**Background**

Survey crews in small boats without a crane need to map the seabed, search for lost objects and check harbours. They need a small torpedo-shaped unmanned underwater vehicle that two people can launch and recover. We are a young marine robotics company and want the first vehicles in users' hands soon, then about 60 a year. It is a premium product: reliable returns matter more than cost. We have a precision machine shop and an assembly bench. Outside firms do casting, moulding, printing, sheet work, welding, coating and electronics.

**Goals**

- Run for 20 hours at 1.5 m/s on an average draw of 150 W, with 3.0 kWh on board; reach 5 knots.
- Work at 305 m depth.
- Carry side-scan sonar at 900 and 1,800 kHz on both sides, bottom-referenced navigation, conductivity, temperature and depth sensing, acoustic messaging, and satellite and wireless links at the surface.
- Let the crew exchange the energy store on deck with hand tools and without handling loose leads.
- Let them change the survey data store without opening the dry hull.
- Let a person beside the vehicle disable propulsion by hand, without tools.
- After the main energy is gone, keep reporting position for a day.

**Constraints**

- Mass in air: at most 65 kg, ready to launch.
- It must fit, complete, into a transport case measuring 2.7 × 0.4 × 0.4 m inside.
- Any one handhold or lifting point must bear the whole vehicle: 600 N.
- In sea water it must float level and slightly buoyant, and be adjustable after a change of equipment.
- It lives in salt water and on wet decks. It may enter water 26 °C colder than itself.

The designer's answer:

**What 305 m and two people demand**

Sea water at 305 m presses with 1,025 × 9.81 × 305 = 3.07 MPa, about 31 bar. On a 190 mm end that is 87 kN, so the hull joints must carry depth load in compression, metal on metal. On deck the worst case is the whole vehicle on one handle. In the water its mass must nearly equal its displacement, so the mass limit also limits the volume.

**Why 190 mm across, and in sections**

The energy store sets the diameter. Eight modules of 21 lithium-ion cells, each 25.2 V and 15 Ah, give 3.02 kWh. In a 190 mm hull they take 600 mm of length. A 150 mm hull would tow more easily, but beside rails, boards and cables only about 11 cells fit per layer. The 168 cells then need 16 layers of 75 mm, or 1,200 mm, and the vehicle passes the 2.7 m limit before anything else grows.

One long tube would save seals, but changing the battery would mean drawing out everything in front of it. I divide the hull into tail, navigation, energy, main and bow sections, with a flooded nose. The energy section leaves as a closed unit.

The hulls are 6061-T6; those of the navigation, energy and main sections are 4.5 mm thick between ring frames. Hoop stress is 3.07 × 95 / 4.5 = 65 MPa. Buckling decides the wall. For the longest bay, 263 mm, p = 2.42E(t/D)^2.5 / [0.92(L/D − 0.45√(t/D))] gives 12 MPa. A 3 mm wall gives 4.4 MPa, only 1.4 times the working pressure before any out-of-roundness. The tail cone has 3.5 mm: at most 83 MPa, and over 7 MPa to buckle its whole 225 mm.

**Joints that open on a wet deck**

Each dry joint is a 26 mm spigot with two 3.53 mm O-rings, squeezed 16 per cent. Shoulders take the depth load: at the narrowest butt face, 87 kN on 2,275 mm² is 38 MPa. Radial screws through the skin would wear threads in a thin wall. I use split bands with 15° tapered flanks instead, closed by four M4 screws. Eight screws free the energy section. Its two wide bands have replaceable jaw rails.

Connectors at both ends mate blind. An 8 mm guide pin enters before the contacts and, being off centre, refuses a reversed section. Recharging in place takes at least 12 hours at 10 A (120 Ah / 10 A), so exchange is the quick way back to sea.

**One propeller, through a wall at 31 bar**

A 136 mm three-blade propeller turns slowly enough for direct drive. A smaller geared motor would add a mesh that runs for all 20 hours. The frameless motor gives 0.8 N m continuously and 1.5 N m at peak; its driver carries 30 A. I estimate 50 W at cruise and 0.9 N m at 5 knots.

The 10 mm stainless shaft is hard-chromed where two spring-loaded lip seals run, with oil between them. The sea pushes the shaft inward with 78.5 mm² × 3.07 MPa = 241 N, which the front 15 × 28 mm ball bearing takes. At peak torque the 3 mm cross pin in the rotor hub sees 1.5 / 0.008 = 188 N per shear plane, or 27 MPa.

**Two linked pairs of fins**

Four separate servos could also control roll, but would put two more drives into the tail. I join opposite fins with yokes that pass round the propeller shaft, so two servos suffice. At 5 knots each fin sees about 14 N (3,385 Pa × 4,180 mm², coefficient 1). With the force 15 mm behind the axis, a pair needs 0.4 N m plus seal friction. The servo gives 3 N m. Through the 20 mm cranks that makes 174 N in the push rod at the end of travel, where the lever is shortest. Travel is 25° each way, with stops at 27°.

Knocks size the 8 mm fin shafts. A 200 N blow at the tip gives about 330 MPa where the shaft leaves its bush, 81.5 mm away, and 350 MPa at the root of the 5 mm tongue that carries the fin, against 380 MPa yield for cold-drawn 316. That margin is under a tenth on an assumed blow, so the strength isn't shown: a stronger bar must be chosen before release. A 10 mm shaft would leave only 2 mm of the yoke behind it.

**Staying upright and level**

A brass keel and six 133 g weights lie under the electronics tray. I estimate the centre of mass 8 mm below the centre of buoyancy. The righting moment is then 4.6 N m × sin(heel), and rated propeller torque heels the vehicle about 10°, peak torque 19°. That is the price of the two servos saved. Whether sonars and log can work at this heel stays open; if not, the two fins of each pair must be set a few degrees against each other to counter the torque. Moving one weight by one 20 mm hole changes pitch by about 0.3°.

**Knowing where it is**

The fibre-optic navigator and the Doppler log share the navigation hull. On the removable tray the navigator would lose its alignment at every service. It sits on a plate dowelled to the hull's flange, which stays put when the tail comes off. The log's opening weakens the hull, so the wall under its seat is 11 mm. I estimate 155 MPa at the edge, to be proved under pressure.

**What the crew touches**

The acetal nose comes off with two hand toggles. Disc springs keep them tight as the plastic shrinks in cold water. Behind it, a 16 mm bulkhead carries the shore socket, relief valve and depth sensor. The data drive sits in a sealed socket under a screwed bottle with a 24 mm hexagon, so the dry hull stays shut.

A switch with a shaft through the hull would need another moving seal. A magnet key in a blind hole holds two reed switches shut through the wall; taking it out cuts the drive supply. A threaded key would need about three turns, too slow for a hand caught in the propeller. Instead an O-ring on its stem snaps into a groove in the hole, so one pull on the lanyard frees it. On its way out the bore squeezes the ring by 20 per cent, for which I estimate 27 N of pressure on the wall; at a friction of 0.3 the pull is at least 8 N. At 5 knots the water drags on the lanyard with only about 3 N (3,385 Pa × 660 mm², coefficient 1.2). A slot along the stem floods the hole, so a dive leaves no pressure behind the key to push it out. The magnet is therefore set in marine epoxy, which also covers its face. The antenna plugs into a wet-mate socket and comes off from outside.

**Making sixty a year**

Hulls, caps and bands are turned and milled from 6061-T6, and the sealing surfaces are hard-anodised to size. Tooling for extruded or die-cast hulls would not pay at this volume, and the glands would still need turning. Three handles and a lifting bail are investment-cast in A356, since their curves would waste bar. Fins, propeller and antenna body are printed in PA12. Inner plates are laser-cut, fin and guide bushes are acetal, and cranks and push rods are bronze. Sonars, log, navigator, computers, motor, servos, cells, seals and bearings are bought.

**Wiring, assembly and service**

Power and data pass along the top of the energy section. Loops let the tray come 110 mm out while its hull leads stay plugged in. Battery blocks and tray cross the seal bores on nylon glides.

The battery is stacked on rails and slid into its hull. The tail is built from the fin housing forward. The shaft seals go on after the shaft, over a sleeve that covers its cross hole. Four sprung stays then pull tail and navigation hull together from inside. Bow and tray slide into the main hull, the sections are banded, and a vacuum test precedes every launch.

**Against the brief**

- **Case:** met, at 2,390 × 274 × 343 mm over fins, antenna and guards.
- **Mass:** met, at 58.5 kg, or about 59 kg with every cable. The end handles share it at about 33 and 26 kg. Both exceed the 25 kg reference mass of ISO 11228-1, so for launch and recovery by two people a ramp or sling must be worked out.
- **Handholds:** met by calculation for an upward pull: at 600 N a handle's bar sees at most 34 MPa and the bail's top bar about 31 MPa, against about 165 MPa yield for A356-T6. Hanging steeply from a single handle or the bail is to be tested. The pull then runs along the hull: a handle's leg sees up to 46 MPa (600 N × 37 mm / 482 mm³), but the bail's legs and the screws are still to be calculated.
- **305 m:** hull walls met by calculation; the log opening, seals and whole vehicle are to be tested.
- **Energy:** 3.02 kWh, met. At 150 W it lasts 20.2 hours on the full rated charge of new cells. Cold and ageing take more than the 1 per cent to spare, so 20 hours isn't shown: usable charge in cold water must be measured, and the draw cut or cells of higher capacity fitted. The listed electronics draw 53 W and propulsion about 50 W, which leaves 47 W for losses, steering and payload.
- **5 knots:** to be tested. The estimated 0.9 N m exceeds the continuous rating, so I expect short runs only.
- **Sensors and links:** all fitted, met.
- **Energy exchange and data store:** met.
- **Stopping by hand:** met, by one pull on the key's lanyard. The catch's pull, and its hold against waves and weed, are to be tested before release.
- **Reporting for a day:** the reserve pack holds 61 Wh against an estimated 43 Wh; to be tested.
- **Level and buoyant:** about 0.8 kg of lift in sea water by estimate; to be tested. Fresh water costs 1.5 kg of lift and removing all six weights returns 0.8 kg, which leaves almost none. In sea water, adjustment is met for up to 0.8 kg of equipment added close to the weights that it replaces; further away the limit is lower, since the vehicle must stay level.
- **Salt water:** paint, hard anodising and two zinc anodes protect the hulls; the anodes' life has yet to be worked out.
- **Cold entry:** to be tested on the nose toggles.
- **Cost:** not costed.

design.py (build123d, millimetres) builds the pieces and their assembly, and ends with product, the parts list, where each made piece names the folder of its shop programs. Its other words: bodies: what moves as one, the first standing still; joins: how the copies of a body hold; joints: a tree, each at 0 in the pose drawn; loops: pins that close a linkage; cables: drawn only; order: each copy with the way it comes from, and how far; show: about six seconds of the product at work; yearly: how many are made in a year; spec: the ratings, loads, sizes and flows of such a product; drives: what moves each axis; balances: it walks, flies, swims or balances. Part 1 of 5:

FILE: design.py
"""X runs from the propeller to the nose; starboard is -y."""
import math
from functools import cache
from typing import NamedTuple

from build123d import *


# ---------------------------------------------------------------- hull and stations
LENGTH, HULL_R, AXIS_Z = 2390, 95, 161
WALL, TAIL_WALL = 4.5, 3.5  # between ring frames, for 305 m
BORE_R, FRAME_R = HULL_R - WALL, 82  # ring frames take the blind screw holes
X_CONE, X_HOUSING, X_FIN, X_TAIL, X_NAV = 25, 133, 156, 195, 420
X_AFT_BAND, X_ENERGY, X_MID_BAND, X_BOW_BAND, X_NOSE_BAND = 648, 703, 1397, 2030, 2192
OGIVE_R = 970  # one arc from the navigation hull to the propeller
LEAD = 0.5  # lead-in chamfer of bores and pilots
PITCH = {3: 0.5, 4: 0.7, 5: 0.8, 6: 1, 8: 1.25}
CLEAR = {3: 3.4, 4: 4.5, 5: 5.5, 6: 6.6}
FINE = 1.5  # pitch of the port and socket threads

# ---------------------------------------------------------------- hull joints: spigots with two O-rings each
# Spigots, glands, seal bores and butt shoulders are hard-anodised to size and left unpainted. The sizes are those before the coat,
# which grows 0.02 on each face and leaves an H8/f7 fit with 0.04 of radial play.
# Behind both O-rings, in the dry, a coiled contact ring lies between a bare groove and a bare track: it bonds each section to the anodes.
# A joint is parted with two plastic levers in the groove under its band; the vacuum of the leak test draws it home with 1 kN.
SEAL_R, SPIGOT_L, SPIGOT_PLAY, SPIGOT_BORE_R, SPIGOT_LEAD = 79, 26, 0.08, 72, (1.5, 0.6)
CORD, GLAND_W, GLAND_DEPTH, GLANDS = 3.53, 4.8, 2.95, (11, 17.6)
CONTACT_COIL, CONTACT_W, CONTACT_DEPTH, CONTACT_AT = 1.6, 2, 1.3, 22.8  # the bore lays the coils over by 0.3
MOUTH_RELIEF, MOUTH_L, MOUTH_FLARE = 4.5, 3, 1.1  # the O-rings pass clear of the clocking notch, then meet a 20 degree lead-in
TAIL_SEAL_R, NAV_SEAL_R = 60, 88
KEY_D, KEY_L, KEY_FROM, KEY_DEPTH = 3, 8, 2, 3.5  # radial clocking pin
KEY_RING_R, KEY_RING_FROM = 70, 8  # an inner ring leaves 4 mm of wall under its hole
PRY_W, PRY_DEPTH = 3, 3  # groove at the narrow band's joint
NOTCH_W, NOTCH_L = 3.1, 4.2
DOWEL_R, TAIL_DOWEL_R, NAV_DOWEL_R = 91.2, 64.2, 92  # a joint with no band to hide a notch has an axial pin
GUIDE_AT, GUIDE_D, GUIDE_L, GUIDE_TAPER = (50, -20), 8, 33, 6  # leads each blind-mate pair; off the middle, it stops a reversed energy section 15 mm from home
GUIDE_BUSH_D, GUIDE_BUSH_L, GUIDE_FLANGE, GUIDE_PLAY, GUIDE_DEPTH = 12, 21, (15, 2), 0.6, 19
RAMP = 3  # leads the plates of battery and tray onto the lands
FACE_CORD, FACE_SQUEEZE, FACE_GLAND_W = 2, 0.2, 1.3  # face seals; the groove's width is in cords
FACE_GLAND = FACE_CORD * (1 - FACE_SQUEEZE)
CAP_FLANGE, CAP_WEB, CAP_RECESS, CAP_VENT, CAP_BAY, CAP_BAY_R = 2, 6, 6, 32, (681, 699), 88


class Band(NamedTuple):
    half: float  # half the width
    flank: float  # from the middle to the top of the tapered flank
    flange_r: float
    neck_r: float
    screws: tuple  # places of the tangential screws


WIDE, NARROW, QUICK = Band(28, 15, 90.5, 84.5, (-5.5, 5.5)), Band(18, 7, 90.5, 84.5, (-12.8, 12.8)), Band(19, 7, 86, 82, ())
FLANK_ANGLE, BAND_GAP, BAND_PLAY, SPLIT = 15, 0.4, 0.3, 0.8  # a band can draw its joint 0.2 tighter before it bottoms; the flanks are turned to 0.025
BAND_SCREW_Z, BAND_SEAT, BAND_THREAD, BAND_NOTCH = 90, 11, 11.5, 8
RIB_HALF, JAW_END, JAW_LIP_R = 10, 26, 89  # inside of the wide band
JAW_SCREW_X, JAW_SCREW_ROLLS, SINK_M3, SINK_M4, SINK_M5 = 21, (18, 54, 90, 126, 162), 6.9, 9.2, 11.4
SCORE_W, SCORE_DEPTH = 0.6, 0.3  # fine line through each row of screws
# toggles of the nose band: angles from the split, toward starboard; the second one lies opposite
LATCH_ROLL, LATCH_R, LATCH_W, LATCH_PLAY = 28, 90.75, 16, 0.2
BARREL_AT, PIVOT_AT, TRUNNION_AT, GRIP_AT, LEVER_TO, LEVER_T = -6, 8, 15.5, 35, 39, 8.5
BARREL, BARREL_SEAT, TRUNNION_D, GRIP_R, GRIP_L, FORK_W, FORK_Y = 7, 1, 6, 91.5, 28, 6, 33
LATCH_END, CATCH_END, LATCH_CORNER = 28, -21, 4.5
GRIP_RECESS, GRIP_ROOM = (32, 36, 2.5), 3.5  # width, length and corner; room toward the pivot, for the grip pin's arc
UNDERCUT = ((85, 33.7), (95, 42.2), (85, 45))  # radius and angle: a fingertip gets under the lever's tip
DETENT_AT, DETENT_D, PLUNGER_L, PLUNGER_BALL = 29, 1.6, 9, 2.5  # a ball plunger on each side catches the shut lever
# Stacks of disc springs: outside, bore, thickness, count, free and fitted length
DRAW_SPRING = (8, 3.2, 0.4, 9, 5.4, 4.2)  # 170 N; 115 N are left when the acetal nose has shrunk in water 26 K colder
STAY_SPRING = (15, 8.2, 0.8, 5, 6, 4.8)  # 750 N, 0.8 short of solid; depth and the motor's warmth change that by 100 N

# ---------------------------------------------------------------- nose and bow
X_NOSE = X_NOSE_BAND + QUICK.half
NOSE_WALL, NOSE_MOUTH_R, NOSE_PILOT_L, NOSE_DEPTH, NOSE_BAY, NOSE_BAY_R = 5, 75, 26, 186, (28, 78), 85  # free-flooding
NOSE_VENT_X, NOSE_VENT_D = 2229, 14  # air leaves at the crown
NOSE_PLAY, NOSE_DOWEL_R = 0.25, 80.5  # the acetal shrinks onto its pilot in cold water; a pin keeps the vent on top
X_BULKHEAD, BULKHEAD_T, BULKHEAD_R, BULKHEAD_COVE = 2170, 16, 72, 6
X_WET = X_BULKHEAD + BULKHEAD_T
PORT_X, PORT_ROLL, PORT_D, PORT_SEAT_R, PORT_RIM, PORT_CROWN, PORT_STEM = 2125, 110, 64, 88.5, 4.5, 7.5, 9
PORT_SCREW_R, PORT_SCREW_TURNS = 36, (180, -38)  # two screw heads beside the cap, at angles from the nose toward the keel
PORT_THREAD, PORT_RING, PORT_RELIEF_D, PORT_RELIEF = 12, 39, 9.8, 2.5
VALVE_THREAD, VALVE_STEM, VALVE_D, VALVE_T, VALVE_SEAT_R = 20, 15, 30, 3.3, 85  # vacuum valve under the cap
PORT_PIN_PITCH, PORT_PIN_D, PORT_PIN_DEPTH = 36, 3, 3  # for a pin spanner
MODEM_X, MODEM_D, MODEM_SEAT, MODEM_END, MODEM_ROUND = 2121, 48, 91, 154, 12
GUARD_X, GUARD_SPAN, GUARD_Y, GUARD_D, GUARD_BEND = 2116, 66, 35, 5, 22
GUARD_TOP, GUARD_HOLE_D = 76, 5.8  # each leg stands on its hole's floor, in gap-filling marine epoxy; ISO 273 coarse takes the bent span's scatter
GUARD_SPOT_Z, GUARD_SPOT_D = 86.5, 8  # a spot face lets the drill start square
MAGNET_X, MAGNET_ROLL, MAGNET_HEAD, MAGNET_ROUND = 2072, 26, (18, 11, 7), 3
MAGNET_SEAT_R, MAGNET_SEAT_D, MAGNET_BORE, MAGNET_STEM, MAGNET = 94.3, 22, 10, 7.5, (5, 4)  # the run key snaps into a blind hole
SNAP_AT, SNAP_R, SNAP_W, SNAP_GROOVE = 3.5, 3.8, 2, (10.6, 1.4)  # its O-ring: depth under the seat, floor and width of the stem's groove, diameter and width of the hull's
SNAP_SLOT_W, SNAP_SLOT_R = 1.2, 3.2  # a slot along the stem, deeper than the ring's groove, lets water past the ring
STEM_D, STEM_SINK, STEM_GLAND_R, STEM_GLAND_W = 10, 11.4, 3.8, 2  # sealed stems of sonars and sensor
# the data drive stands in the flooded nose, in a sealed socket and under a bottle; lengths run from the socket's flange
DRIVE_D, DRIVE_L, DRIVE_FLAT, DRIVE_TONGUE, DRIVE_PLAY = 27.4, 80, 12, (6.5, 8.4, 2.6), 0.2
BOTTLE_D, BOTTLE_NECK_D, BOTTLE_L, BOTTLE_HEX, BOTTLE_THREAD = 46, 40, 84, (24, 12), 36
DRIVE_FLANGE_T, LAND_D, LAND_L, COLLAR_L, BOTTLE_RING, BOTTLE_RING_AT = 8, 38, 9, 19, 34, 4
DRIVE_THREAD, DRIVE_STEM, DRIVE_KEY_R, DRIVE_NUT = 16, 27, 17, (24, 8)  # a nut on the dry face holds the socket, and a pin under its flange takes the bottle's torque
SHORE_AT, DEPTH_AT, LOCATOR_AT, RELIEF_AT, ANODE_AT = (0, 52), (52, 0), (0, -52), (-52, 0), (-35, -35)  # on the bulkhead
ANODE_D, ANODE_T, AFT_ANODE_ROLL, AFT_ANODE_SEAT_R = 34, 10, 230, 92  # the second one lies in the open sea, on the navigation hull's port bilge
BAIL_X, BAIL_T, BAIL_ROUND = 2100, 12, 4
BAIL_OUTLINE = ((-38, 88), (-68, 140), (-53, 155), (39, 155), (76, 88))
BAIL_WINDOW = ((-31, 106), (-54, 139), (34, 139), (43, 123), (43, 106))
BAIL_EARS, BAIL_EAR_W, BAIL_EAR_Z, BAIL_SCREW_Y = (-8, 59), 16, 98, 14

# ---------------------------------------------------------------- handles and fittings of the main hull
HANDLE_X = (521, 1032, 1752)
HANDLE_SPAN, HANDLE_D, HANDLE_Z, HANDLE_BEND = 108, 17, 145, 15
FOOT_R, FOOT_RIM_Z, FOOT_TOP_Z, FOOT_SEAT_Z, FOOT_SCREW_Y, FOOT_NOTCH = 20, 96.5, 108, 97, 13.5, 8.4
FRAME_W = 14
ANTENNA_X = 1963
ANTENNA_ROWS = ((88, -40, 50, 20), (98, -41, 46, 19), (108, -42, 40, 17.5), (119, -46, 34, 16), (129, -55, 28, 15), (138, -69, 23, 15.5),
                (147, -89, 18, 18.5), (156, -108, 14, 22), (165, -119, 10, 24), (173, -123, 7, 24))  # z, aft end, front end, half width
ANTENNA_TOP_ROWS = ((177, -123, 6, 24), (180, -122.5, 4.5, 23), (182, -119, 1, 20))
EGG = 0.25
ANTENNA_SEAT_Z, ANTENNA_FOOT, ANTENNA_FOOT_R = 94, (56, 20, 15), 8
ANTENNA_SCREW_X, ANTENNA_SCREW_Z, ANTENNA_SCREW_Y = 21, 105, 12.5
FEED_X, ANTENNA_BOLT_X, LEAD_X = -2, 14, -18  # wet-mate socket, the foot's bolts on either side of it, the aerials' lead
FEED_SOCKET, FEED_PLUG_D, FEED_COLLAR, FEED_COLLAR_Z = (14, 22, 10), 10, (12, 8), 128  # diameter, height, depth; diameter, height
ANTENNA_DRAINS, ANTENNA_VENT_X = (-6, 0, 6), 35
AERIAL, AERIAL_X, AERIAL_Z = (84, 26, 14), -48, 161
CT_X, COVER_AFT, COVER_FRONT, COVER_W, COVER_Z = 1579, 44, 50, 34, 104
COVER_SCREW_X, COVER_SCREW_Y, COVER_SEAT_Z, CT_D, CT_L = 19, 11, 102.5, 7, 60
SONAR_ROLL, SONAR_AFT, SONAR_FRONT, SONAR_W, SONAR_TOP = 102, 1532, 2008, 42, 107
SONAR_TAPERS, SONAR_SEAMS, SONAR_SCREWS, SONAR_STEM_X, SONAR_SEAT_R = (46, 30), (1844, 1917), (1579, 1978), 1950, 102
SONAR_SLOT = 1.5  # the stem places an array; at its far screw a slot takes up scatter and the plastic's growth
SEAM_SCREW_Y, SEAM_SEAT_R = 14, 104.5  # two screws at each seam of an array
SPARE_X, SPARE_ROLLS = 1472, (95, 105)  # blind holes for an optional fitting
MAIN_LANDS, MAIN_FRAMES = (1445, 1990), (1464, 1480, 1553, 1605, 1940)
ENERGY_LANDS, ENERGY_SADDLE = (742, 1356), (1036, 1062)  # the battery blocks ride on these

# ---------------------------------------------------------------- navigation hull
NAV_FLANGE_T, NAV_FLANGE_R, NAV_BORE_R, NAV_LAND_R, NAV_BAYS = 6, 54, 81, 73, (429, 613)
DVL_X, DVL_D, DVL_SEAT, DVL_T, DVL_BODY_D, DVL_BODY_L, DVL_SCREW_R, NAV_LAND_HALF = 520, 96, 84, 7, 56, 38, 42, 50  # 11 mm of wall under the seat: 155 MPa at most at the opening's edge at 305 m
NAV_RELIEF_R, NAV_RELIEF_OFF, NAV_RELIEF_ROLL = 78, 12.5, 35  # bored off centre to either side, the log's land is thick only at the keel, where its weight steadies the vehicle
CHASSIS, CHASSIS_Z, CHASSIS_EARS, CHASSIS_FOOT = (44, 76, 88), -18, (8, 96, 14), (10, -49)  # the log's electronics, behind the connector plate; y and z of its lower screws
INS_D, INS_L, INS_SCREW, INS_DOWEL = 76, 130, 20, 28
PLATE_T, PLATE_R, INS_PLATE_R, TIE_R = 4, 77, 72, 62
GLIDE_R, GLIDE_T, GLIDE_LEG_R, GLIDE_ARC, GLIDE_ROLLS = 78.7, 1.5, 73, 18, (60, 150, 210, 300)  # battery and tray cross the seal bores on nylon
STAY_R, STAY_ROLLS = 68, (33, 147, 213, 327)  # the posts that draw the tail onto the navigation hull
STAY_SLEEVE_D, STAY_SLEEVE_BORE, STAY_SLEEVE_FLANGE, STAY_HOLE_D, STAY_GAP = 8, 5.3, (12, 2), 8.5, 1
STAY_SLEEVE_L = STAY_GAP + NAV_FLANGE_T + STAY_SPRING[-1]
X_NAV_FLANGE = X_NAV - SPIGOT_L
X_INS = X_NAV_FLANGE + NAV_FLANGE_T + PLATE_T
PLUG_Z, PLUG_BODY, PLUG_FLANGE, PLUG_SCREW_Y, PLUG_BACK, PLUG_GAP = 45, (44, 16), (64, 20, 3), 27, 16, 18
PLUG_ENTERS, PLUG_FLOAT = 9, 2  # a pair takes 2 mm either way along the axis
X_AFT_WEB = X_AFT_BAND - CAP_FLANGE - SPIGOT_L + CAP_RECESS
X_FRONT_WEB = X_MID_BAND + CAP_FLANGE + SPIGOT_L - CAP_RECESS
X_NAV_PLATE = X_AFT_WEB - PLUG_GAP - PLATE_T
PROBE_Z, PROBE = -70, (4.5, 22, 12)
BILGES = ((1925, BORE_R), (2150, SEAL_R))  # probes on the floor of the main hull's front bay and of the bow, where their penetrations drain

# ---------------------------------------------------------------- fins, propeller
FIN_SPAN, FIN_TRAIL, FIN_ROOT_Z, FIN_ROOT_LEAD, FIN_TIP_LEAD, FIN_CORNER = 137, -42, 60, 23, 1, 9
FIN_ROOT_T, FIN_TIP_T, FIN_EDGE_T, FIN_GAP, FIN_RANGE = 12.5, 7, 1.6, 1.2, 25
PROP_R, PROP_PITCH, PROP_X, PROP_ROLL, PROP_HUB_R, PROP_HUB_L = 68, 100, 14, 10, 11, 24
PROP_ROWS = ((8, 16, 6.8), (18, 18, 6), (30, 21, 4.8), (42, 22, 3.5), (54, 20, 2.4), (63, 14, 1.7), (PROP_R, 6, 1.3))  # radius, chord, thickness
CONE_SCREW_X, CONE_SEAT_R = 53, 19
TAIL_SPARE_X, TAIL_SPARE_ROLL = 180, 40  # blind hole in the fin housing

# ---------------------------------------------------------------- inside the tail
SHAFT_D, SHAFT_END_D, SHAFT_PLAY, SHAFT_AFT, SHAFT_FRONT, PROP_PIN_X, HUB_PIN_X = 10, 8, 0.02, 8, 340, 21.5, 297.5
SHAFT_SINK = 4.2  # at both ends of a cross hole that passes a seal, in the propeller shaft and the fin shafts: no sharp edge crosses a lip or an O-ring
SNOUT_X, SNOUT_R, PILOT_X, PILOT_R, CONE_PLAY, CONE_FLARE_X, CONE_VENT_X = 47, 17, 123, 44, 0.15, 60, 119
LIP_SEALS, LIP_SEAL_W = ((58, 24), (76, 19)), 7  # station, outside diameter; a steel ring backs the outer one, the tail bush's flange the inner one
SNOUT_MOUTH_D, BACK_UP_T = 25, 2  # the outer seal passes clear of the cone screws' holes
OIL_D, OIL_X, OIL_ROLLS, OIL_SEAT_R, OIL_SEAT_D = 21, 71, (0, 180), 16.2, 9  # the oil between the seals is filled and bled through two screws
TAIL_BUSH, TAIL_BUSH_FLANGE = (13, 10), (16, 1.5)  # ISO 2795; the shaft is free to slide in it
X_BACK_UP, X_TAIL_BUSH = [x + LIP_SEAL_W for x, d in LIP_SEALS]
BEARING_FIT, SEAT_PLAY = 0.01, 0.02  # k5 on the rotor hub; the outer rings slide into H7 seats, the aft one with retaining compound, so no press goes through the balls
WELL_X, WELL_R, ROOM_R, HOUSING_BAY, HOUSING_BAY_R = 130, 32, 47, (166, 202), 56
FIN_SHAFT_D, FIN_SHAFT_PLAY, FIN_COLLAR_D, FIN_COLLAR_Z, FIN_SCREW_Z = 8, 0.04, 11, 62, 78
FIN_TONGUE_W, FIN_TONGUE_T, FIN_TONGUE_Z, FIN_TONGUE_PLAY, FIN_FLARE = 15, 5, 88, 0.2, 2
BUSH_D, BUSH_Z, BUSH_L, FIN_GLAND_D, FIN_GLAND_W, FIN_LAND_D = 13, 51.5, 4, 11.2, 2.6, 8.3
YOKE_IN, YOKE_OUT, YOKE_HUB, YOKE_BACK, YOKE_BRIDGE, YOKE_HALF, YOKE_SLOT, YOKE_ARM_T = 22, 31, 8, 7, (6, 15), 16.5, (18, 11.5), 5
YOKE_PIN_Z, YOKE_FILLET = (YOKE_IN + YOKE_OUT) / 2, 3.2
YOKE_GAP = 0.5  # at the stops, from either bridge to the propeller shaft and to the plane of the fin axes
CRANK_R, LINK_T, LINK_W, EYE_R, CRANK_HUB_R, LINK_PLAY = 20, 4, 6, 4.5, 8, 0.1
ARM_L, FIN_STOP = CRANK_R + EYE_R, 27  # at this angle either arm of a yoke lands on the housing's shoulder
ROOM_X = round(X_FIN - YOKE_BACK * math.cos(math.radians(FIN_STOP)) - ARM_L * math.sin(math.radians(FIN_STOP)), 1)
ROD_Z = YOKE_OUT + LINK_PLAY
CRANK_Z = ROD_Z + LINK_T + LINK_PLAY
SERVO_PLATE_T, SERVO_PLATE_R, POST_R, POST_L = 3, 58, 52.5, 81
# The stay posts end short of the navigation hull's flange: disc springs pull the tail together, and the sea's load stays in the cone.
# Each stay screw is tightened home, with 4 N m, on a sleeve that stands on its post and sets the springs' height.
X_SERVO_PLATE = X_TAIL + SPIGOT_L
SERVO, SERVO_Z, SERVO_Y, SERVO_REACH, SERVO_HOLES, SERVO_SQUARE, SQUARE_PLAY = (56, 34, 22), 8, 10, 40, (11, 6), 7, 0.08
X_SERVO = X_SERVO_PLATE + SERVO_PLATE_T + SERVO_REACH
ROD_L, ROD_SKEW = math.hypot(X_SERVO - X_FIN, SERVO_Y), math.degrees(math.atan2(SERVO_Y, X_SERVO - X_FIN))
X_MOTOR = X_SERVO_PLATE + SERVO_PLATE_T + POST_L
# the motor's sizes run from the aft face of its flange
MOTOR_FLANGE_T, MOTOR_FLANGE_R, MOTOR_R, MOTOR_L, MOTOR_BOSS, BELL_T, BELL_PILOT, BELL_SCREW_R = 7, 81, 36.5, 56, 4, 6, 5, 33.2
MOTOR_BEARING, MOTOR_BEARING_X, SHOULDER_R = (15, 28, 7), (-1, 51), 12.5  # ISO 15, 6902
SHIM_T = 0.3  # chosen to leave the rotor 0.05 of end play
STATOR_D, STATOR_BORE, STATOR_X, STATOR_L, WINDING_D, WINDING_L = 60, 35, 15, 26, 54, 6
ROTOR_D, ROTOR_BORE, HUB_AFT, HUB_STEP_R, HUB_COLLAR_R = 34, 20, -12, 9, 11.5
PHASE_X, PHASE_WAY_D = 46, 7.5
SERVO_WAYS, WAY_W, DRAIN_Z, DRAIN_W = ((41, 17), (-41, -17)), 14, -79, 8  # open notches in the flange pass the plugged servo leads, and bilge water
DRIVER, DRIVER_Z, DRIVER_SCREW_Y = (22, 60, 27), 53, 25
TAIL_BOARD_R, TAIL_BOARD_SCREW_R, TAIL_SPACER, BOARD_T, SPACER = 52, 25, 20, 1.6, 6

# ---------------------------------------------------------------- battery: two blocks of four 7s3p modules
CELL_D, CELL_L, CELL_PITCH, CELL_ROWS = 21.2, 70, 22, ((-57, 4), (-38, 5), (-19, 6), (3, 6))  # 21700 cells; z and count of each row
BUS_VOLTS = 25.2
MODULE_L, HOLDER_T, HOLDER_R, HOLDER_SHOULDER, HOLDER_TOP, HOLDER_HALF = 75, 8, 77, 16, 26, 46
BLOCK_PLATE_T, BLOCK_X = 3, (736, 1056)
BLOCK_L = 4 * MODULE_L + 2 * BLOCK_PLATE_T
BLOCK_RODS, RAILS, RAIL_D, SLEEVE_D, SLEEVE_WALL = ((-61, -37), (61, -37), (-37, 20), (37, 20)), ((-56, 24), (56, 24)), 10, 14, 1.5
X_RAIL = X_AFT_WEB + CAP_WEB
X_RAIL_STOP = X_FRONT_WEB - CAP_WEB
RAIL_L = X_RAIL_STOP - X_RAIL - 0.5  # short, so that its screws draw both caps onto the hull's ends
BUFFER, BUFFER_GAP = (9.7, 16, 10), 8  # squeezed between sleeve and cap, it takes up the tolerances of the stack on each rail
BATTERY_BOARD, BATTERY_BOARD_HOLES = (152, 70), (MODULE_L - HOLDER_T / 2, 30)
X_HARNESS, HARNESS_SCREW_Y, HARNESS_NOSE, HARNESS_PLUG_L = BLOCK_X[1] + BLOCK_L, 46.5, 6, 14  # the front cap's pigtail plugs in here, at the hull's mouth

# ---------------------------------------------------------------- electronics tray
X_TRAY, X_TRAY_FRONT = X_FRONT_WEB + PLUG_GAP + PLATE_T, 1996
TRAY_L, TRAY_W, TRAY_T, TRAY_BEND, TRAY_Z, TRAY_SIDE, TRAY_END, TRAY_END_W = X_TRAY_FRONT - X_TRAY, 140, 2, 3, -6, 18, 24, 112
TRAY_SCREWS, TRAY_WAY_X = ((-42, 10), (42, 10)), 1616
TRAY_WINDOW, LOWER_WINDOW, BLOCK_WINDOW = ((TRAY_WAY_X - X_TRAY, 0), (16, 60), 6), ((0, -28), (64, 32), 10), ((0, 51), (80, 36), 18)  # middle, size, corner
LEAD_NOTCHES = ((0, 24), (SONAR_ROLL, 12), (-SONAR_ROLL, 12))  # roll and width: the plates slide past the leads of the hull's fittings
BAYS, UNIT, UNIT_HOLES, UNIT_H = (1686, 1800, 1914), (108, 100), (49, 44), 36
POWER_X, POWER_BOARD, POWER_HOLES = 1535, (130, 110), (60, 50)

# ---------------------------------------------------------------- ballast
# A fixed keel hangs under the tray. Its weights balance the tail and the navigation section: their number sets the lift, and their places the pitch.
# As drawn the vehicle floats level in sea water. One weight moved by one hole trims 0.3 degrees.
KEEL_W, KEEL_T, KEEL_Z, KEEL_SCREW_Y, KEEL_HOLES = 40, 6, -71, 15, 26
RUNNER_W, RUNNER_LIP, RUNNER_GAP = 12, (2, 4), 1  # two lengths of nylon under each edge of the keel carry the tray over the seal bores; thickness and height of the lip
RESERVE, RESERVE_HOLES, RESERVE_EAR_W = (100, 68, 21), (0, 6), 14  # the reserve pack lies on the keel's aft end, between two of its holes
TRIM, TRIM_PITCH = (40, 40, 10), 20
KEEL_TRIM = (12, 14, 16, 18, 20, 22)  # the first hole of each weight


# ================================================================ helpers
class Arc(NamedTuple):
    """A corner that is reached along an arc."""
    x: float
    r: float
    radius: float


class Broken(NamedTuple):
    """A chamfered corner."""
    x: float
    r: float
    size: float = LEAD


class Drilled(NamedTuple):
    """A hole: plain, reamed, tapped (through) or blind (tapped to its depth, drilled two pitches further)."""
    at: tuple
    along: tuple
    d: float
    depth: float
    kind: str = "plain"
    sink: float = 0
    pointed: bool = False

    @property
    def pitch(self):
        return PITCH.get(self.d, FINE)


AFT, FORE, PORT, STARBOARD, UP, DOWN = (-1, 0, 0), (1, 0, 0), (0, 1, 0), (0, -1, 0), (0, 0, 1), (0, 0, -1)
BASE = (Align.CENTER, Align.CENTER, Align.MIN)
SIDES = (-1, 1)


def polar(r, roll):
    """y and z at an angle from the top toward starboard."""
    return -r * math.sin(math.radians(roll)), r * math.cos(math.radians(roll))


def circle_of(r, first, count=4):
    return [polar(r, first + 360 * k / count) for k in range(count)]


def corners(x, y):
    return [(i * x, j * y) for i in SIDES for j in SIDES]


def tail_r(x):
    return HULL_R - OGIVE_R + math.sqrt(OGIVE_R**2 - (X_NAV - x) ** 2)


def crown(y):
    return math.sqrt(HULL_R**2 - y * y)


def radial(x, roll, d, depth, kind="plain", r=HULL_R, **more):
    return Drilled((x, *polar(r, roll)), (0, *polar(-1, roll)), d, depth, kind, **more)


def section(*outline, origin=0):
    """Half section of a turned piece, from (x, r) corners."""
    points = []
    for before, here, after in zip(outline[-1:] + outline[:-1], outline, outline[1:] + outline[:1]):
        if isinstance(here, Broken):
            points += [tuple(Vector(here[:2]) + (Vector(to[:2]) - Vector(here[:2])).normalized() * here.size)[:2] for to in (before, after)]
        else:
            points.append(here)
    with BuildSketch() as sketch:
        with BuildLine():
            for a, b in zip(points[-1:] + points[:-1], points):
                ends = (a[0] - origin, a[1]), (b[0] - origin, b[1])
                RadiusArc(*ends, b.radius) if isinstance(b, Arc) else Line(*ends)
        make_face()
    return sketch.sketch


def rod(at, along, d, length, mode=Mode.ADD):
    with Locations(Plane(origin=at, z_dir=along)):
        Cylinder(d / 2, length, align=BASE, mode=mode)


def drill(holes, origin=0):
    for hole in holes:
        at, along = Vector(hole.at) - (origin, 0, 0), Vector(hole.along)
        run_in = min(hole.d / 2, 2)
        rod(at - along * run_in, along, hole.d, hole.depth + run_in, Mode.SUBTRACT)
        if hole.kind == "blind":
            rod(at, along, hole.d - hole.pitch, hole.depth + 2 * hole.pitch, Mode.SUBTRACT)
        if hole.pointed:
            with Locations(Plane(origin=at + along * hole.depth, z_dir=along)):
                Cone(hole.d / 2, 0, 0.3 * hole.d, align=BASE, mode=Mode.SUBTRACT)
        if hole.sink:
            with Locations(Plane(origin=at, z_dir=along)):
                Cone(hole.sink / 2, 0, hole.sink / 2, align=BASE, mode=Mode.SUBTRACT)


def saddle(z=0):
    """Seats a fitting on the hull's curve."""
    rod((-LENGTH / 4, 0, z), FORE, 2 * HULL_R, LENGTH / 2, Mode.SUBTRACT)


def flank(band, r):
    return band.flank + (band.flange_r - r) * math.tan(math.radians(FLANK_ANGLE))


def clamped_end(x, way, band):
    """Outside of a hull end under a band, from the butt face to the full diameter."""
    step = RIB_HALF + BAND_PLAY
    start = {WIDE: [(CAP_FLANGE, band.neck_r), (step, band.neck_r), (step, band.flange_r)], QUICK: [(0, band.flange_r)],
             NARROW: [(0, band.flange_r - PRY_DEPTH), (PRY_W / 2, band.flange_r - PRY_DEPTH), (PRY_W / 2, band.flange_r)]}[band]
    rest = [(band.flank, band.flange_r), (flank(band, band.neck_r), band.neck_r), (band.half + BAND_PLAY, band.neck_r)]
    return [*[(x + way * u, r) for u, r in start + rest], Broken(x + way * (band.half + BAND_PLAY), HULL_R)]


def spigot(x, way, bore_r=SEAL_R):
    """A spigot from its shoulder to its tip."""
    r, grooves = bore_r - SPIGOT_PLAY, [*[(g, GLAND_W, GLAND_DEPTH) for g in GLANDS], (CONTACT_AT, CONTACT_W, CONTACT_DEPTH)]
    cuts = [p for g, width, depth in grooves for p in ((g - width / 2, r), (g - width / 2, bore_r - depth), (g + width / 2, bore_r - depth), (g + width / 2, r))]
    return [(x + way * u, v) for u, v in [(0, r), *cuts, (SPIGOT_L - SPIGOT_LEAD[0], r), (SPIGOT_L, r - SPIGOT_LEAD[1])]]


def mouth(x, way, bore_r=SEAL_R):
    """The lead-in of a seal bore, from the butt face inward."""
    return [(x, bore_r + MOUTH_FLARE), (x + way * MOUTH_RELIEF, bore_r + MOUTH_FLARE), (x + way * (MOUTH_RELIEF + MOUTH_L), bore_r)]


def bay(x0, x1, r0, r1, r=BORE_R):
    """The thin wall between two ring frames or lands."""
    first, last = [Broken(x, edge, RAMP) if (edge, r) == (SEAL_R, BORE_R) else (x, edge) for x, edge in ((x0, r0), (x1, r1))]
    return [first, (x0, r), (x1, r), last]


def key_hole(x, way):
    return radial(x + way * KEY_FROM, 0, KEY_D, KEY_DEPTH + 0.6, "reamed", SEAL_R, pointed=True)


def dowel_holes(x, z, way):
    """For an axial clocking pin: the hole that holds it, and the one in the next section, which lies toward way."""
    return (Drilled((x, 0, z), (-way, 0, 0), KEY_D, KEY_DEPTH + 0.6, "reamed", pointed=True),
            Drilled((x, 0, z), (way, 0, 0), NOTCH_W, KEY_L - KEY_DEPTH + 0.6, pointed=True))


def key_ring(x):
    """The bore steps in, aft of the radial pin at this joint."""
    return [(x - KEY_RING_FROM, SPIGOT_BORE_R), (x - KEY_RING_FROM, KEY_RING_R)]


def notch(x):
    """Takes the clocking pin of the next section."""
    with BuildSketch(Plane.XY.offset(SEAL_R - 2)) as slot:
        with Locations((x, 0)):
            SlotOverall(2 * NOTCH_L, NOTCH_W)
    extrude(slot.sketch, HULL_R - SEAL_R, mode=Mode.SUBTRACT)


def handle_holes(x):
    return [Drilled((x + u, y, crown(y)), DOWN, 4, 8.5, "blind") for u, y in corners(HANDLE_SPAN / 2, FOOT_SCREW_Y)]


def handle_frames(x):
    return [x + side * HANDLE_SPAN / 2 + edge * FRAME_W / 2 for side in SIDES for edge in SIDES]


# ================================================================ hull sections
NOSE_HOLES = [radial(NOSE_VENT_X, roll, NOSE_VENT_D, 11.5) for roll in (0, 180)]
NOSE_DOWEL_HOLE = Drilled((X_NOSE_BAND, 0, NOSE_DOWEL_R), FORE, 3.5, KEY_L - KEY_DEPTH + 0.6, pointed=True)


def make_nose():
    length, neck = LENGTH - X_NOSE, clamped_end(0, 1, QUICK)
    with BuildSketch() as room:
        with Locations((QUICK.half, 0)):
            Ellipse(length - NOSE_WALL, HULL_R - NOSE_WALL)
        Rectangle(NOSE_DEPTH, NOSE_MOUTH_R, align=Align.MIN, mode=Mode.INTERSECT)
    with BuildPart() as nose:
        with BuildSketch():
            with Locations((QUICK.half, 0)):
                Ellipse(length, HULL_R)
            with Locations((neck[-1][0], 0)):
                Rectangle(length, HULL_R, align=Align.MIN, mode=Mode.INTERSECT)
            add(section(Broken(0, NOSE_MOUTH_R, 1), *neck[:-1], (neck[-1][0], NOSE_MOUTH_R)))
            add(room.sketch, mode=Mode.SUBTRACT)
            add(section(*bay(*NOSE_BAY, 0, 0, NOSE_BAY_R)), mode=Mode.SUBTRACT)
        revolve(axis=Axis.X)
        drill([*NOSE_HOLES, NOSE_DOWEL_HOLE], X_NOSE_BAND)
    return nose.part


BAIL_HOLES = [Drilled((BAIL_X + u, y, crown(y)), DOWN, 5, 9.5, "blind") for u in BAIL_EARS for y in (-BAIL_SCREW_Y, BAIL_SCREW_Y)]
BOW_KEYS = [key_hole(X_BOW_BAND, -1), dowel_holes(X_NOSE_BAND, NOSE_DOWEL_R, 1)[0]]
GUARD_HOLES = [Drilled((GUARD_X + u, y, -GUARD_SPOT_Z), UP, GUARD_HOLE_D, GUARD_SPOT_Z - GUARD_TOP) for u, y in corners(GUARD_SPAN / 2, GUARD_Y)]
MODEM_HOLE = Drilled((MODEM_X, 0, -MODEM_SEAT), UP, 16, MODEM_SEAT - SEAL_R + 1, "tapped")
SHORE_HOLE, RELIEF_HOLE, DEPTH_HOLE = [Drilled((X_WET, *p), AFT, d, BULKHEAD_T, "tapped") for p, d in ((SHORE_AT, 16), (RELIEF_AT, 16), (DEPTH_AT, 12))]
DRIVE_HOLE, DRIVE_KEY = Drilled((X_WET, 0, 0), AFT, DRIVE_THREAD + 0.1, BULKHEAD_T), dowel_holes(X_WET, DRIVE_KEY_R, 1)[0]
LOCATOR_HOLE, ANODE_HOLE = [Drilled((X_WET, *p), AFT, 5, 8, "blind") for p in (LOCATOR_AT, ANODE_AT)]
BULKHEAD_HOLES = [SHORE_HOLE, RELIEF_HOLE, DRIVE_HOLE, DRIVE_KEY, DEPTH_HOLE, LOCATOR_HOLE, ANODE_HOLE]
DRY_FACE_HOLES = [Drilled((X_BULKHEAD, *p), FORE, 5, 9.3, "blind") for p in circle_of(TIE_R, 45)]
VALVE_HOLE = radial(PORT_X, PORT_ROLL, VALVE_THREAD, 8, "tapped", VALVE_SEAT_R)
PORT_SCREW_HOLES = [radial(PORT_X + PORT_SCREW_R * math.cos(t), PORT_ROLL + math.degrees(math.asin(PORT_SCREW_R * math.sin(t) / HULL_R)), 3, 7, "blind")
                    for t in map(math.radians, PORT_SCREW_TURNS)]
MAGNET_HOLE = radial(MAGNET_X, MAGNET_ROLL, MAGNET_BORE, MAGNET_STEM + 1, r=MAGNET_SEAT_R, sink=STEM_SINK)  # hard-anodised; its chamfer reaches past the key's head and lets water in and out


def make_bow_hull():
    o, pilot_r, pilot_end = X_BOW_BAND, NOSE_MOUTH_R - NOSE_PLAY, X_NOSE_BAND + NOSE_PILOT_L
    with BuildPart() as hull:
        revolve(section(
            *spigot(o, -1)[::-1], *clamped_end(o, 1, NARROW), *clamped_end(X_NOSE_BAND, -1, QUICK)[::-1],
            (X_NOSE_BAND, pilot_r), Broken(pilot_end, pilot_r, 1), (pilot_end, BULKHEAD_R), (X_WET, BULKHEAD_R),
            (X_WET, 0), (X_BULKHEAD, 0), (X_BULKHEAD, KEY_RING_R), *bay(X_BULKHEAD - BULKHEAD_COVE, o + BULKHEAD_COVE, KEY_RING_R, KEY_RING_R, SEAL_R),
            *key_ring(o)[::-1], Broken(o - SPIGOT_L, SPIGOT_BORE_R), origin=o), Axis.X)
        out = Vector(0, *polar(1, PORT_ROLL))
        for d, r in ((PORT_D + 1, PORT_SEAT_R), (VALVE_D + 1, VALVE_SEAT_R)):
            rod(out * r + (PORT_X - o, 0, 0), out, d, HULL_R, Mode.SUBTRACT)
        with BuildSketch(Plane(out * PORT_SEAT_R + (PORT_X - o, 0, 0), z_dir=out)):
            Circle(PORT_RING / 2 + FACE_GLAND_W * FACE_CORD)
            Circle(PORT_RING / 2, mode=Mode.SUBTRACT)
        extrude(amount=-FACE_GLAND, mode=Mode.SUBTRACT)
        rod((MODEM_X - o, 0, -MODEM_SEAT), DOWN, MODEM_D + 1, HULL_R, Mode.SUBTRACT)
        for hole in GUARD_HOLES:
            rod(Vector(hole.at) - (o, 0, 0), DOWN, GUARD_SPOT_D, HULL_R, Mode.SUBTRACT)
        rod(Vector(MAGNET_HOLE.at) - (o, 0, 0), -Vector(MAGNET_HOLE.along), MAGNET_SEAT_D, HULL_R, Mode.SUBTRACT)
        drill([*BAIL_HOLES, *BOW_KEYS, *GUARD_HOLES, MODEM_HOLE, *BULKHEAD_HOLES, *DRY_FACE_HOLES, VALVE_HOLE, *PORT_SCREW_HOLES, MAGNET_HOLE], o)
        rod(Vector(MAGNET_HOLE.at) - (o, 0, 0) + Vector(MAGNET_HOLE.along) * (SNAP_AT - SNAP_GROOVE[1] / 2), MAGNET_HOLE.along, *SNAP_GROOVE, Mode.SUBTRACT)
    return hull.part


COVER_HOLES = [Drilled((CT_X + u, y, crown(y)), DOWN, 3, 7, "blind") for u, y in corners(COVER_SCREW_X, COVER_SCREW_Y)]
ANTENNA_HOLES = [Drilled((ANTENNA_X + FEED_X + side * ANTENNA_BOLT_X, 0, ANTENNA_SEAT_Z), DOWN, 4, 6.5, "blind") for side in SIDES]
FEED_HOLE = Drilled((ANTENNA_X + FEED_X, 0, ANTENNA_SEAT_Z), DOWN, 10, 13, "tapped")
MAIN_TOP_HOLES = [*handle_holes(HANDLE_X[2]), *COVER_HOLES, *ANTENNA_HOLES, FEED_HOLE]
MAIN_SIDE_HOLES = [*[radial(x, side * SONAR_ROLL, 4, 8.3, "blind") for side in SIDES for x in SONAR_SCREWS],
                   *[radial(x, roll, STEM_D, 14, "reamed", sink=STEM_SINK) for x, roll in ((CT_X, 0), (SONAR_STEM_X, SONAR_ROLL), (SONAR_STEM_X, -SONAR_ROLL))],
                   *[radial(SPARE_X, roll, 4, 6, "blind") for roll in SPARE_ROLLS]]


def antenna_foot_plan(play=0):
    with BuildSketch() as plan:
        RectangleRounded(ANTENNA_FOOT[0] + 2 * play, ANTENNA_FOOT[1] + 2 * play, ANTENNA_FOOT_R + play)
    return plan.sketch


def make_main_hull():
    o, butt = X_MID_BAND, X_MID_BAND + CAP_FLANGE
    edges = [*MAIN_FRAMES[1:4], *handle_frames(HANDLE_X[2]), MAIN_FRAMES[4]]
    bays = [p for x0, x1 in zip(edges[::2], edges[1::2]) for p in bay(x0, x1, FRAME_R, FRAME_R)]
    inside = [*mouth(butt, 1), *bay(MAIN_LANDS[0], MAIN_FRAMES[0], SEAL_R, FRAME_R), *bays, (MAIN_LANDS[1] - RAMP, FRAME_R), (MAIN_LANDS[1], SEAL_R), *mouth(X_BOW_BAND, -1)[::-1]]
    with BuildPart() as hull:
        revolve(section(*clamped_end(o, 1, WIDE), *clamped_end(X_BOW_BAND, -1, NARROW)[::-1], *inside[::-1], origin=o), Axis.X)
        extrude(Pos(ANTENNA_X - o, 0, ANTENNA_SEAT_Z) * antenna_foot_plan(0.2), 2, mode=Mode.SUBTRACT)
        notch(butt - o)
        notch(X_BOW_BAND - o)
        drill(MAIN_TOP_HOLES + MAIN_SIDE_HOLES, o)
    return hull.part


CAP_KEY, DOWEL_HOLE = dowel_holes(X_ENERGY, DOWEL_R, 1)


def make_energy_hull():
    o, butt, frames = X_ENERGY, X_MID_BAND - CAP_FLANGE, handle_frames(HANDLE_X[1])
    inside = [*mouth(o, 1), *bay(ENERGY_LANDS[0], frames[0], SEAL_R, FRAME_R), *bay(frames[1], ENERGY_SADDLE[0], FRAME_R, SEAL_R),
              *bay(ENERGY_SADDLE[1], frames[2], SEAL_R, FRAME_R), *bay(frames[3], ENERGY_LANDS[1], FRAME_R, SEAL_R), *mouth(butt, -1)[::-1]]
    with BuildPart() as hull:
        revolve(section(Broken(o, HULL_R), *clamped_end(X_MID_BAND, -1, WIDE)[::-1], *inside[::-1], origin=o), Axis.X)
        notch(butt - o)
        drill([*handle_holes(HANDLE_X[1]), DOWEL_HOLE], o)
    return hull.part


DVL_SCREWS = corners(DVL_SCREW_R / math.sqrt(2), DVL_SCREW_R / math.sqrt(2))
DVL_HOLES = [Drilled((DVL_X + u, y, -DVL_SEAT), UP, 4, 6.8, "blind") for u, y in DVL_SCREWS]
STAYS, PLATE_DOWELS = [polar(STAY_R, roll) for roll in STAY_ROLLS], [(side * TIE_R, 0) for side in SIDES]
NAV_FLANGE_HOLES = [Drilled((X_NAV_FLANGE, *p), FORE, d, NAV_FLANGE_T, kind)
                    for places, d, kind in ((STAYS, STAY_HOLE_D, "plain"), (circle_of(TIE_R, 45), 5, "tapped"), (PLATE_DOWELS, NOTCH_W, "plain")) for p in places]
AFT_ANODE_HOLE = radial(DVL_X, AFT_ANODE_ROLL, 5, 7.5, "blind", AFT_ANODE_SEAT_R)
NAV_KEY, CONE_FRONT_HOLE = dowel_holes(X_NAV, -NAV_DOWEL_R, -1)
HOUSING_KEY, CONE_AFT_HOLE = dowel_holes(X_TAIL, -TAIL_DOWEL_R, 1)
NAV_RELIEF = handle_frames(HANDLE_X[0])[1:3]


def make_navigation_hull(relieved=True):
    o, butt, land, frames = X_NAV, X_AFT_BAND - CAP_FLANGE, (DVL_X - NAV_LAND_HALF, DVL_X + NAV_LAND_HALF), handle_frames(HANDLE_X[0])
    with BuildPart() as hull:
        revolve(section(
            *spigot(o, -1, NAV_SEAL_R)[::-1], Broken(o, HULL_R), *clamped_end(X_AFT_BAND, -1, WIDE)[::-1], *mouth(butt, -1),
            *bay(NAV_BAYS[1], frames[3], SEAL_R, SEAL_R), (land[1], SEAL_R), Broken(land[1], NAV_LAND_R, 1), (land[0], NAV_LAND_R), (land[0], NAV_BORE_R),
            *bay(frames[0], NAV_BAYS[0], NAV_BORE_R, NAV_BORE_R), (X_NAV_FLANGE + NAV_FLANGE_T, NAV_BORE_R),
            (X_NAV_FLANGE + NAV_FLANGE_T, NAV_FLANGE_R), Broken(X_NAV_FLANGE, NAV_FLANGE_R), origin=o), Axis.X)
        for side in SIDES if relieved else ():
            rod((NAV_RELIEF[0] - o, *polar(NAV_RELIEF_OFF, side * NAV_RELIEF_ROLL)), FORE, 2 * NAV_RELIEF_R, NAV_RELIEF[1] - NAV_RELIEF[0], Mode.SUBTRACT)
        rod(Vector(AFT_ANODE_HOLE.at) - (o, 0, 0), -Vector(AFT_ANODE_HOLE.along), ANODE_D + 1, HULL_R, Mode.SUBTRACT)
        rod((DVL_X - o, 0, -DVL_SEAT), DOWN, DVL_D + 1, HULL_R, Mode.SUBTRACT)
        rod((DVL_X - o, 0, 0), DOWN, DVL_BODY_D + 0.5, HULL_R, Mode.SUBTRACT)
        notch(butt - o)
        drill([*handle_holes(HANDLE_X[0]), *DVL_HOLES, *NAV_FLANGE_HOLES, AFT_ANODE_HOLE, NAV_KEY], o)
    return hull.part


def tail_station(r):
    """Where the inside of the tail cone has this radius."""
    return X_NAV - math.sqrt(OGIVE_R**2 - (r + TAIL_WALL - HULL_R + OGIVE_R) ** 2)

def make_tail_cone():
    seal_end, seat_end = X_SERVO_PLATE + 2, X_MOTOR + MOTOR_FLANGE_T + 2
    with BuildPart() as cone:
        revolve(section(
            (X_TAIL, tail_r(X_TAIL)), Arc(X_NAV, HULL_R, OGIVE_R), *mouth(X_NAV, -1, NAV_SEAL_R), (tail_station(NAV_SEAL_R), NAV_SEAL_R),
            Arc(seat_end + 3, tail_r(seat_end + 3) - TAIL_WALL, -OGIVE_R), (seat_end, MOTOR_FLANGE_R), (tail_station(MOTOR_FLANGE_R), MOTOR_FLANGE_R),
            Arc(seal_end, tail_r(seal_end) - TAIL_WALL, -OGIVE_R), (seal_end, TAIL_SEAL_R), *mouth(X_TAIL, 1, TAIL_SEAL_R)[::-1], origin=X_TAIL), Axis.X)
        drill([CONE_AFT_HOLE, CONE_FRONT_HOLE], X_TAIL)
    return cone.part


FIN_ROLLS = (0, 90, 180, 270)
POST_HOLES = [Drilled((X_SERVO_PLATE, *p), AFT, 5, 11, "blind") for p in circle_of(POST_R, 0)]
SNOUT_HOLES = [radial(CONE_SCREW_X, roll, 3, SNOUT_R - SNOUT_MOUTH_D / 2 + 0.5, "tapped", SNOUT_R) for roll in (90, 270)]
OIL_HOLES = [radial(OIL_X, roll, 4, OIL_SEAT_R - OIL_D / 2 + 0.5, "tapped", OIL_SEAT_R) for roll in OIL_ROLLS]
TAIL_SPARE_HOLE = radial(TAIL_SPARE_X, TAIL_SPARE_ROLL, 4, 3.5, r=tail_r(TAIL_SPARE_X + 2), pointed=True)


def make_fin_housing():
    (outer_x, outer_d), (inner_x, inner_d) = LIP_SEALS
    bush_r, flange_r, flange_end, ledge = TAIL_BUSH[0] / 2, TAIL_BUSH_FLANGE[0] / 2 + 0.1, X_TAIL_BUSH + TAIL_BUSH_FLANGE[1], X_BACK_UP + BACK_UP_T
    with BuildPart() as housing:
        revolve(section(
            Broken(SNOUT_X, SNOUT_R), (PILOT_X, SNOUT_R), Broken(PILOT_X, PILOT_R), (X_HOUSING, PILOT_R), (X_HOUSING, tail_r(X_HOUSING)),
            Arc(X_TAIL, tail_r(X_TAIL), OGIVE_R), *spigot(X_TAIL, 1, TAIL_SEAL_R), Broken(X_SERVO_PLATE, ROOM_R), *bay(*HOUSING_BAY[::-1], ROOM_R, ROOM_R, HOUSING_BAY_R),
            (ROOM_X, ROOM_R), (ROOM_X, WELL_R), (WELL_X, WELL_R), (WELL_X, bush_r), Broken(flange_end, bush_r, 0.3), (flange_end, flange_r), (X_TAIL_BUSH, flange_r),
            (X_TAIL_BUSH, inner_d / 2), (inner_x, inner_d / 2), (inner_x - 2, OIL_D / 2), (ledge, OIL_D / 2), (ledge, outer_d / 2),
            (outer_x - 1, outer_d / 2), (outer_x - 2.5, SNOUT_MOUTH_D / 2), Broken(SNOUT_X, SNOUT_MOUTH_D / 2), origin=X_FIN), Axis.X)
        for roll in FIN_ROLLS:
            out = Vector(0, *polar(1, roll))
            for d, r in ((BUSH_D, BUSH_Z), (FIN_GLAND_D, BUSH_Z - FIN_GLAND_W), (FIN_LAND_D, WELL_R)):
                rod(out * r, out, d, HULL_R, Mode.SUBTRACT)
        for hole in OIL_HOLES:
            rod(Vector(hole.at) - (X_FIN, 0, 0), -Vector(hole.along), OIL_SEAT_D, SNOUT_R, Mode.SUBTRACT)
        drill([*POST_HOLES, *SNOUT_HOLES, *OIL_HOLES, TAIL_SPARE_HOLE, HOUSING_KEY], X_FIN)
    return housing.part


CONE_VENTS = [radial(CONE_VENT_X, roll, 3, 8.5, r=tail_r(CONE_VENT_X)) for roll in (0, 180)]


def make_end_cone():
    """Free-flooding fairing over the seal snout."""
    bore_r, socket_r = SNOUT_R + CONE_PLAY, PILOT_R + CONE_PLAY
    with BuildPart() as cone:
        revolve(section(
            (X_CONE, tail_r(X_CONE)), Arc(X_HOUSING, tail_r(X_HOUSING), OGIVE_R), Broken(X_HOUSING, socket_r), (PILOT_X - 1, socket_r), (PILOT_X - 1, PILOT_R - 3),
            (CONE_FLARE_X, bore_r), (SNOUT_X - 1, bore_r), (SNOUT_X - 1, SHAFT_D / 2 + 1), (X_CONE, SHAFT_D / 2 + 1), origin=X_CONE), Axis.X)
        for side in SIDES:
            rod((CONE_SCREW_X - X_CONE, side * CONE_SEAT_R, 0), (0, side, 0), 6, PILOT_R, Mode.SUBTRACT)
            rod((CONE_SCREW_X - X_CONE, 0, 0), (0, side, 0), CLEAR[3], PILOT_R, Mode.SUBTRACT)
        drill(CONE_VENTS, X_CONE)
    return cone.part


def window(centre, size, corner):
    with BuildSketch() as opening:
        with Locations(centre):
            SlotOverall(*size) if 2 * corner == size[1] else RectangleRounded(*size, corner)
    return opening.sketch


def plug_window():
    return window((0, PLUG_Z), (PLUG_BODY[0] + 1, PLUG_BODY[1] + 1), 3.5)


def cap_holes(x, way):
    """Through the web of an end cap, from its outer face."""
    return [*[Drilled((x, *p), (way, 0, 0), CLEAR[5], CAP_WEB) for p in RAILS], Drilled((x, *GUIDE_AT), (way, 0, 0), GUIDE_BUSH_D, CAP_WEB, "reamed"),
            *[Drilled((x, side * PLUG_SCREW_Y, PLUG_Z), (way, 0, 0), 3, CAP_WEB, "tapped") for side in SIDES]]


AFT_CAP_KEYS = [key_hole(X_AFT_BAND - CAP_FLANGE, -1), CAP_KEY]
FRONT_CAP_KEYS = [key_hole(X_MID_BAND + side * CAP_FLANGE, side) for side in SIDES]


def make_aft_cap():
    o, butt = X_AFT_BAND, X_AFT_BAND - CAP_FLANGE
    with BuildPart() as cap:
        revolve(section(
            *spigot(butt, -1)[::-1], (butt, WIDE.neck_r), *clamped_end(o, 1, WIDE)[1:], Broken(X_ENERGY, HULL_R), *spigot(X_ENERGY, 1),
            Broken(X_ENERGY + SPIGOT_L, SPIGOT_BORE_R), *bay(*CAP_BAY[::-1], SPIGOT_BORE_R, SEAL_R, CAP_BAY_R), (o + 2, SEAL_R), (o + 2, KEY_RING_R),
            (X_RAIL, KEY_RING_R), (X_RAIL, CAP_VENT / 2), (X_AFT_WEB, CAP_VENT / 2), (X_AFT_WEB, SPIGOT_BORE_R), Broken(butt - SPIGOT_L, SPIGOT_BORE_R), origin=o), Axis.X)
        extrude(Plane.YZ.offset(X_AFT_WEB - o) * plug_window(), CAP_WEB, mode=Mode.SUBTRACT)
        drill(cap_holes(X_AFT_WEB, 1) + AFT_CAP_KEYS, o)
    return cap.part


def make_front_cap():
    o, inner = X_MID_BAND, X_FRONT_WEB - CAP_WEB
    with BuildPart() as cap:
        revolve(section(
            *spigot(o - CAP_FLANGE, -1)[::-1], (o - CAP_FLANGE, WIDE.neck_r), (o + CAP_FLANGE, WIDE.neck_r), *spigot(o + CAP_FLANGE, 1),
            Broken(o + CAP_FLANGE + SPIGOT_L, SPIGOT_BORE_R), (X_FRONT_WEB, SPIGOT_BORE_R), (X_FRONT_WEB, CAP_VENT / 2), (inner, CAP_VENT / 2), (inner, KEY_RING_R),
            *key_ring(o - CAP_FLANGE)[::-1], Broken(o - CAP_FLANGE - SPIGOT_L, SPIGOT_BORE_R), origin=o), Axis.X)
        extrude(Plane.YZ.offset(inner - o) * plug_window(), CAP_WEB, mode=Mode.SUBTRACT)
        drill(cap_holes(X_FRONT_WEB, -1) + FRONT_CAP_KEYS, o)
    return cap.part


GUIDE_HOLE = Drilled((0, 0, 0), FORE, 4, 10, "blind")


def make_guide_pin():
    with BuildPart() as pin:
        revolve(section((0, 0), (0, GUIDE_D / 2), (GUIDE_L - GUIDE_TAPER, GUIDE_D / 2), (GUIDE_L, GUIDE_D / 4), (GUIDE_L, 0)), Axis.X)
        drill([GUIDE_HOLE])
    return pin.part


def make_guide_bush():
    """Pressed into a cap's web, whose outer face lies at x = 0; its closed end keeps splashes from the cells."""
    r, bore_r, (flange_d, flange_t) = GUIDE_BUSH_D / 2 + 0.04, (GUIDE_D + GUIDE_PLAY) / 2, GUIDE_FLANGE
    end, floor = flange_t - GUIDE_BUSH_L, flange_t - GUIDE_DEPTH
    with BuildPart() as bush:
        revolve(section((end, 0), Broken(end, r), (0, r), (0, flange_d / 2), (flange_t, flange_d / 2), Broken(flange_t, bore_r, 1), (floor, bore_r), (floor, 0)), Axis.X)
    return bush.part


# ================================================================ bands: each half lies on the starboard side, its screw heads at the top
def keep_half(gap=SPLIT):
    split(bisect_by=Plane.XZ.offset(gap), keep=Keep.TOP)


def band_section(band):
    jaw_r, web_r = band.neck_r + BAND_GAP, band.flange_r + BAND_GAP
    side = [Broken(band.half, HULL_R), Broken(band.half, jaw_r), (flank(band, jaw_r), jaw_r), (flank(band, web_r), web_r)]
    return section(*side, *[type(p)(-p[0], *p[1:]) if isinstance(p, Broken) else (-p[0], p[1]) for p in side[::-1]])


def band_threads(band):
    return [Drilled((x, -SPLIT, -BAND_SCREW_Z), STARBOARD, 4, BAND_THREAD, "blind") for x in band.screws]


def band_bores(band):
    return [Drilled((x, -SPLIT, BAND_SCREW_Z), STARBOARD, CLEAR[4], BAND_SEAT - SPLIT) for x in band.screws]


def band_seats(band):
    with BuildSketch(Plane.XZ.offset(BAND_SEAT)) as notches:
        with Locations(*[(x, BAND_SCREW_Z + BAND_NOTCH) for x in band.screws]):
            SlotCenterToCenter(2 * BAND_NOTCH, BAND_NOTCH, rotation=90)
    extrude(notches.sketch, HULL_R, mode=Mode.SUBTRACT)
    drill(band_bores(band))


WIDE_BAND_HOLES = [radial(side * JAW_SCREW_X, roll, CLEAR[3], 5, sink=SINK_M3) for side in SIDES for roll in JAW_SCREW_ROLLS]
JAW_HOLES = [radial(JAW_SCREW_X, roll, 3, 7, "tapped", WIDE.flange_r + BAND_GAP) for roll in JAW_SCREW_ROLLS]


def make_wide_band():
    jaw_r, web_r, score = WIDE.neck_r + BAND_GAP, WIDE.flange_r + BAND_GAP, (JAW_SCREW_X - SCORE_W / 2, JAW_SCREW_X + SCORE_W / 2)
    side = [(score[0], HULL_R), (score[0], HULL_R - SCORE_DEPTH), (score[1], HULL_R - SCORE_DEPTH), (score[1], HULL_R), (WIDE.half - LEAD, HULL_R), (WIDE.half, HULL_R - LEAD),
            (WIDE.half, JAW_LIP_R), (JAW_END, JAW_LIP_R), (JAW_END, web_r), (RIB_HALF, web_r), (RIB_HALF, jaw_r)]
    with BuildPart() as band:
        revolve(section(*side, *[(-x, r) for x, r in side[::-1]]), Axis.X)
        keep_half()
        band_seats(WIDE)
        drill(band_threads(WIDE) + WIDE_BAND_HOLES)
    return band.part


def make_jaw():
    """Replaceable tapered rail inside a wide band"""
    jaw_r, web_r = WIDE.neck_r + BAND_GAP, WIDE.flange_r + BAND_GAP
    with BuildPart() as jaw:
        revolve(section((flank(WIDE, web_r), web_r), (JAW_END, web_r), Broken(JAW_END, jaw_r), (flank(WIDE, jaw_r), jaw_r)), Axis.X)
        keep_half(2 * SPLIT)
        drill(JAW_HOLES)
    return jaw.part


def make_narrow_band():
    with BuildPart() as band:
        revolve(band_section(NARROW), Axis.X)
        keep_half()
        band_seats(NARROW)
        drill(band_threads(NARROW))
    return band.part


def latch_pocket(end, length=HULL_R):
    """Seen along the radius through the grip pin; it opens toward the split."""
    with BuildSketch() as pocket:
        with Locations((0, -end)):
            RectangleRounded(LATCH_W, length, LATCH_CORNER, align=(Align.CENTER, Align.MIN))
    return pocket.sketch


def grip_recess():
    with BuildSketch() as recess:
        with Locations((0, GRIP_ROOM)):
            RectangleRounded(*GRIP_RECESS, align=(Align.CENTER, Align.MAX))
    return recess.sketch


def cross_hole(roll, d, half, kind="plain", r=LATCH_R):
    return Drilled((half, *polar(r, roll)), AFT, d, 2 * half, kind)
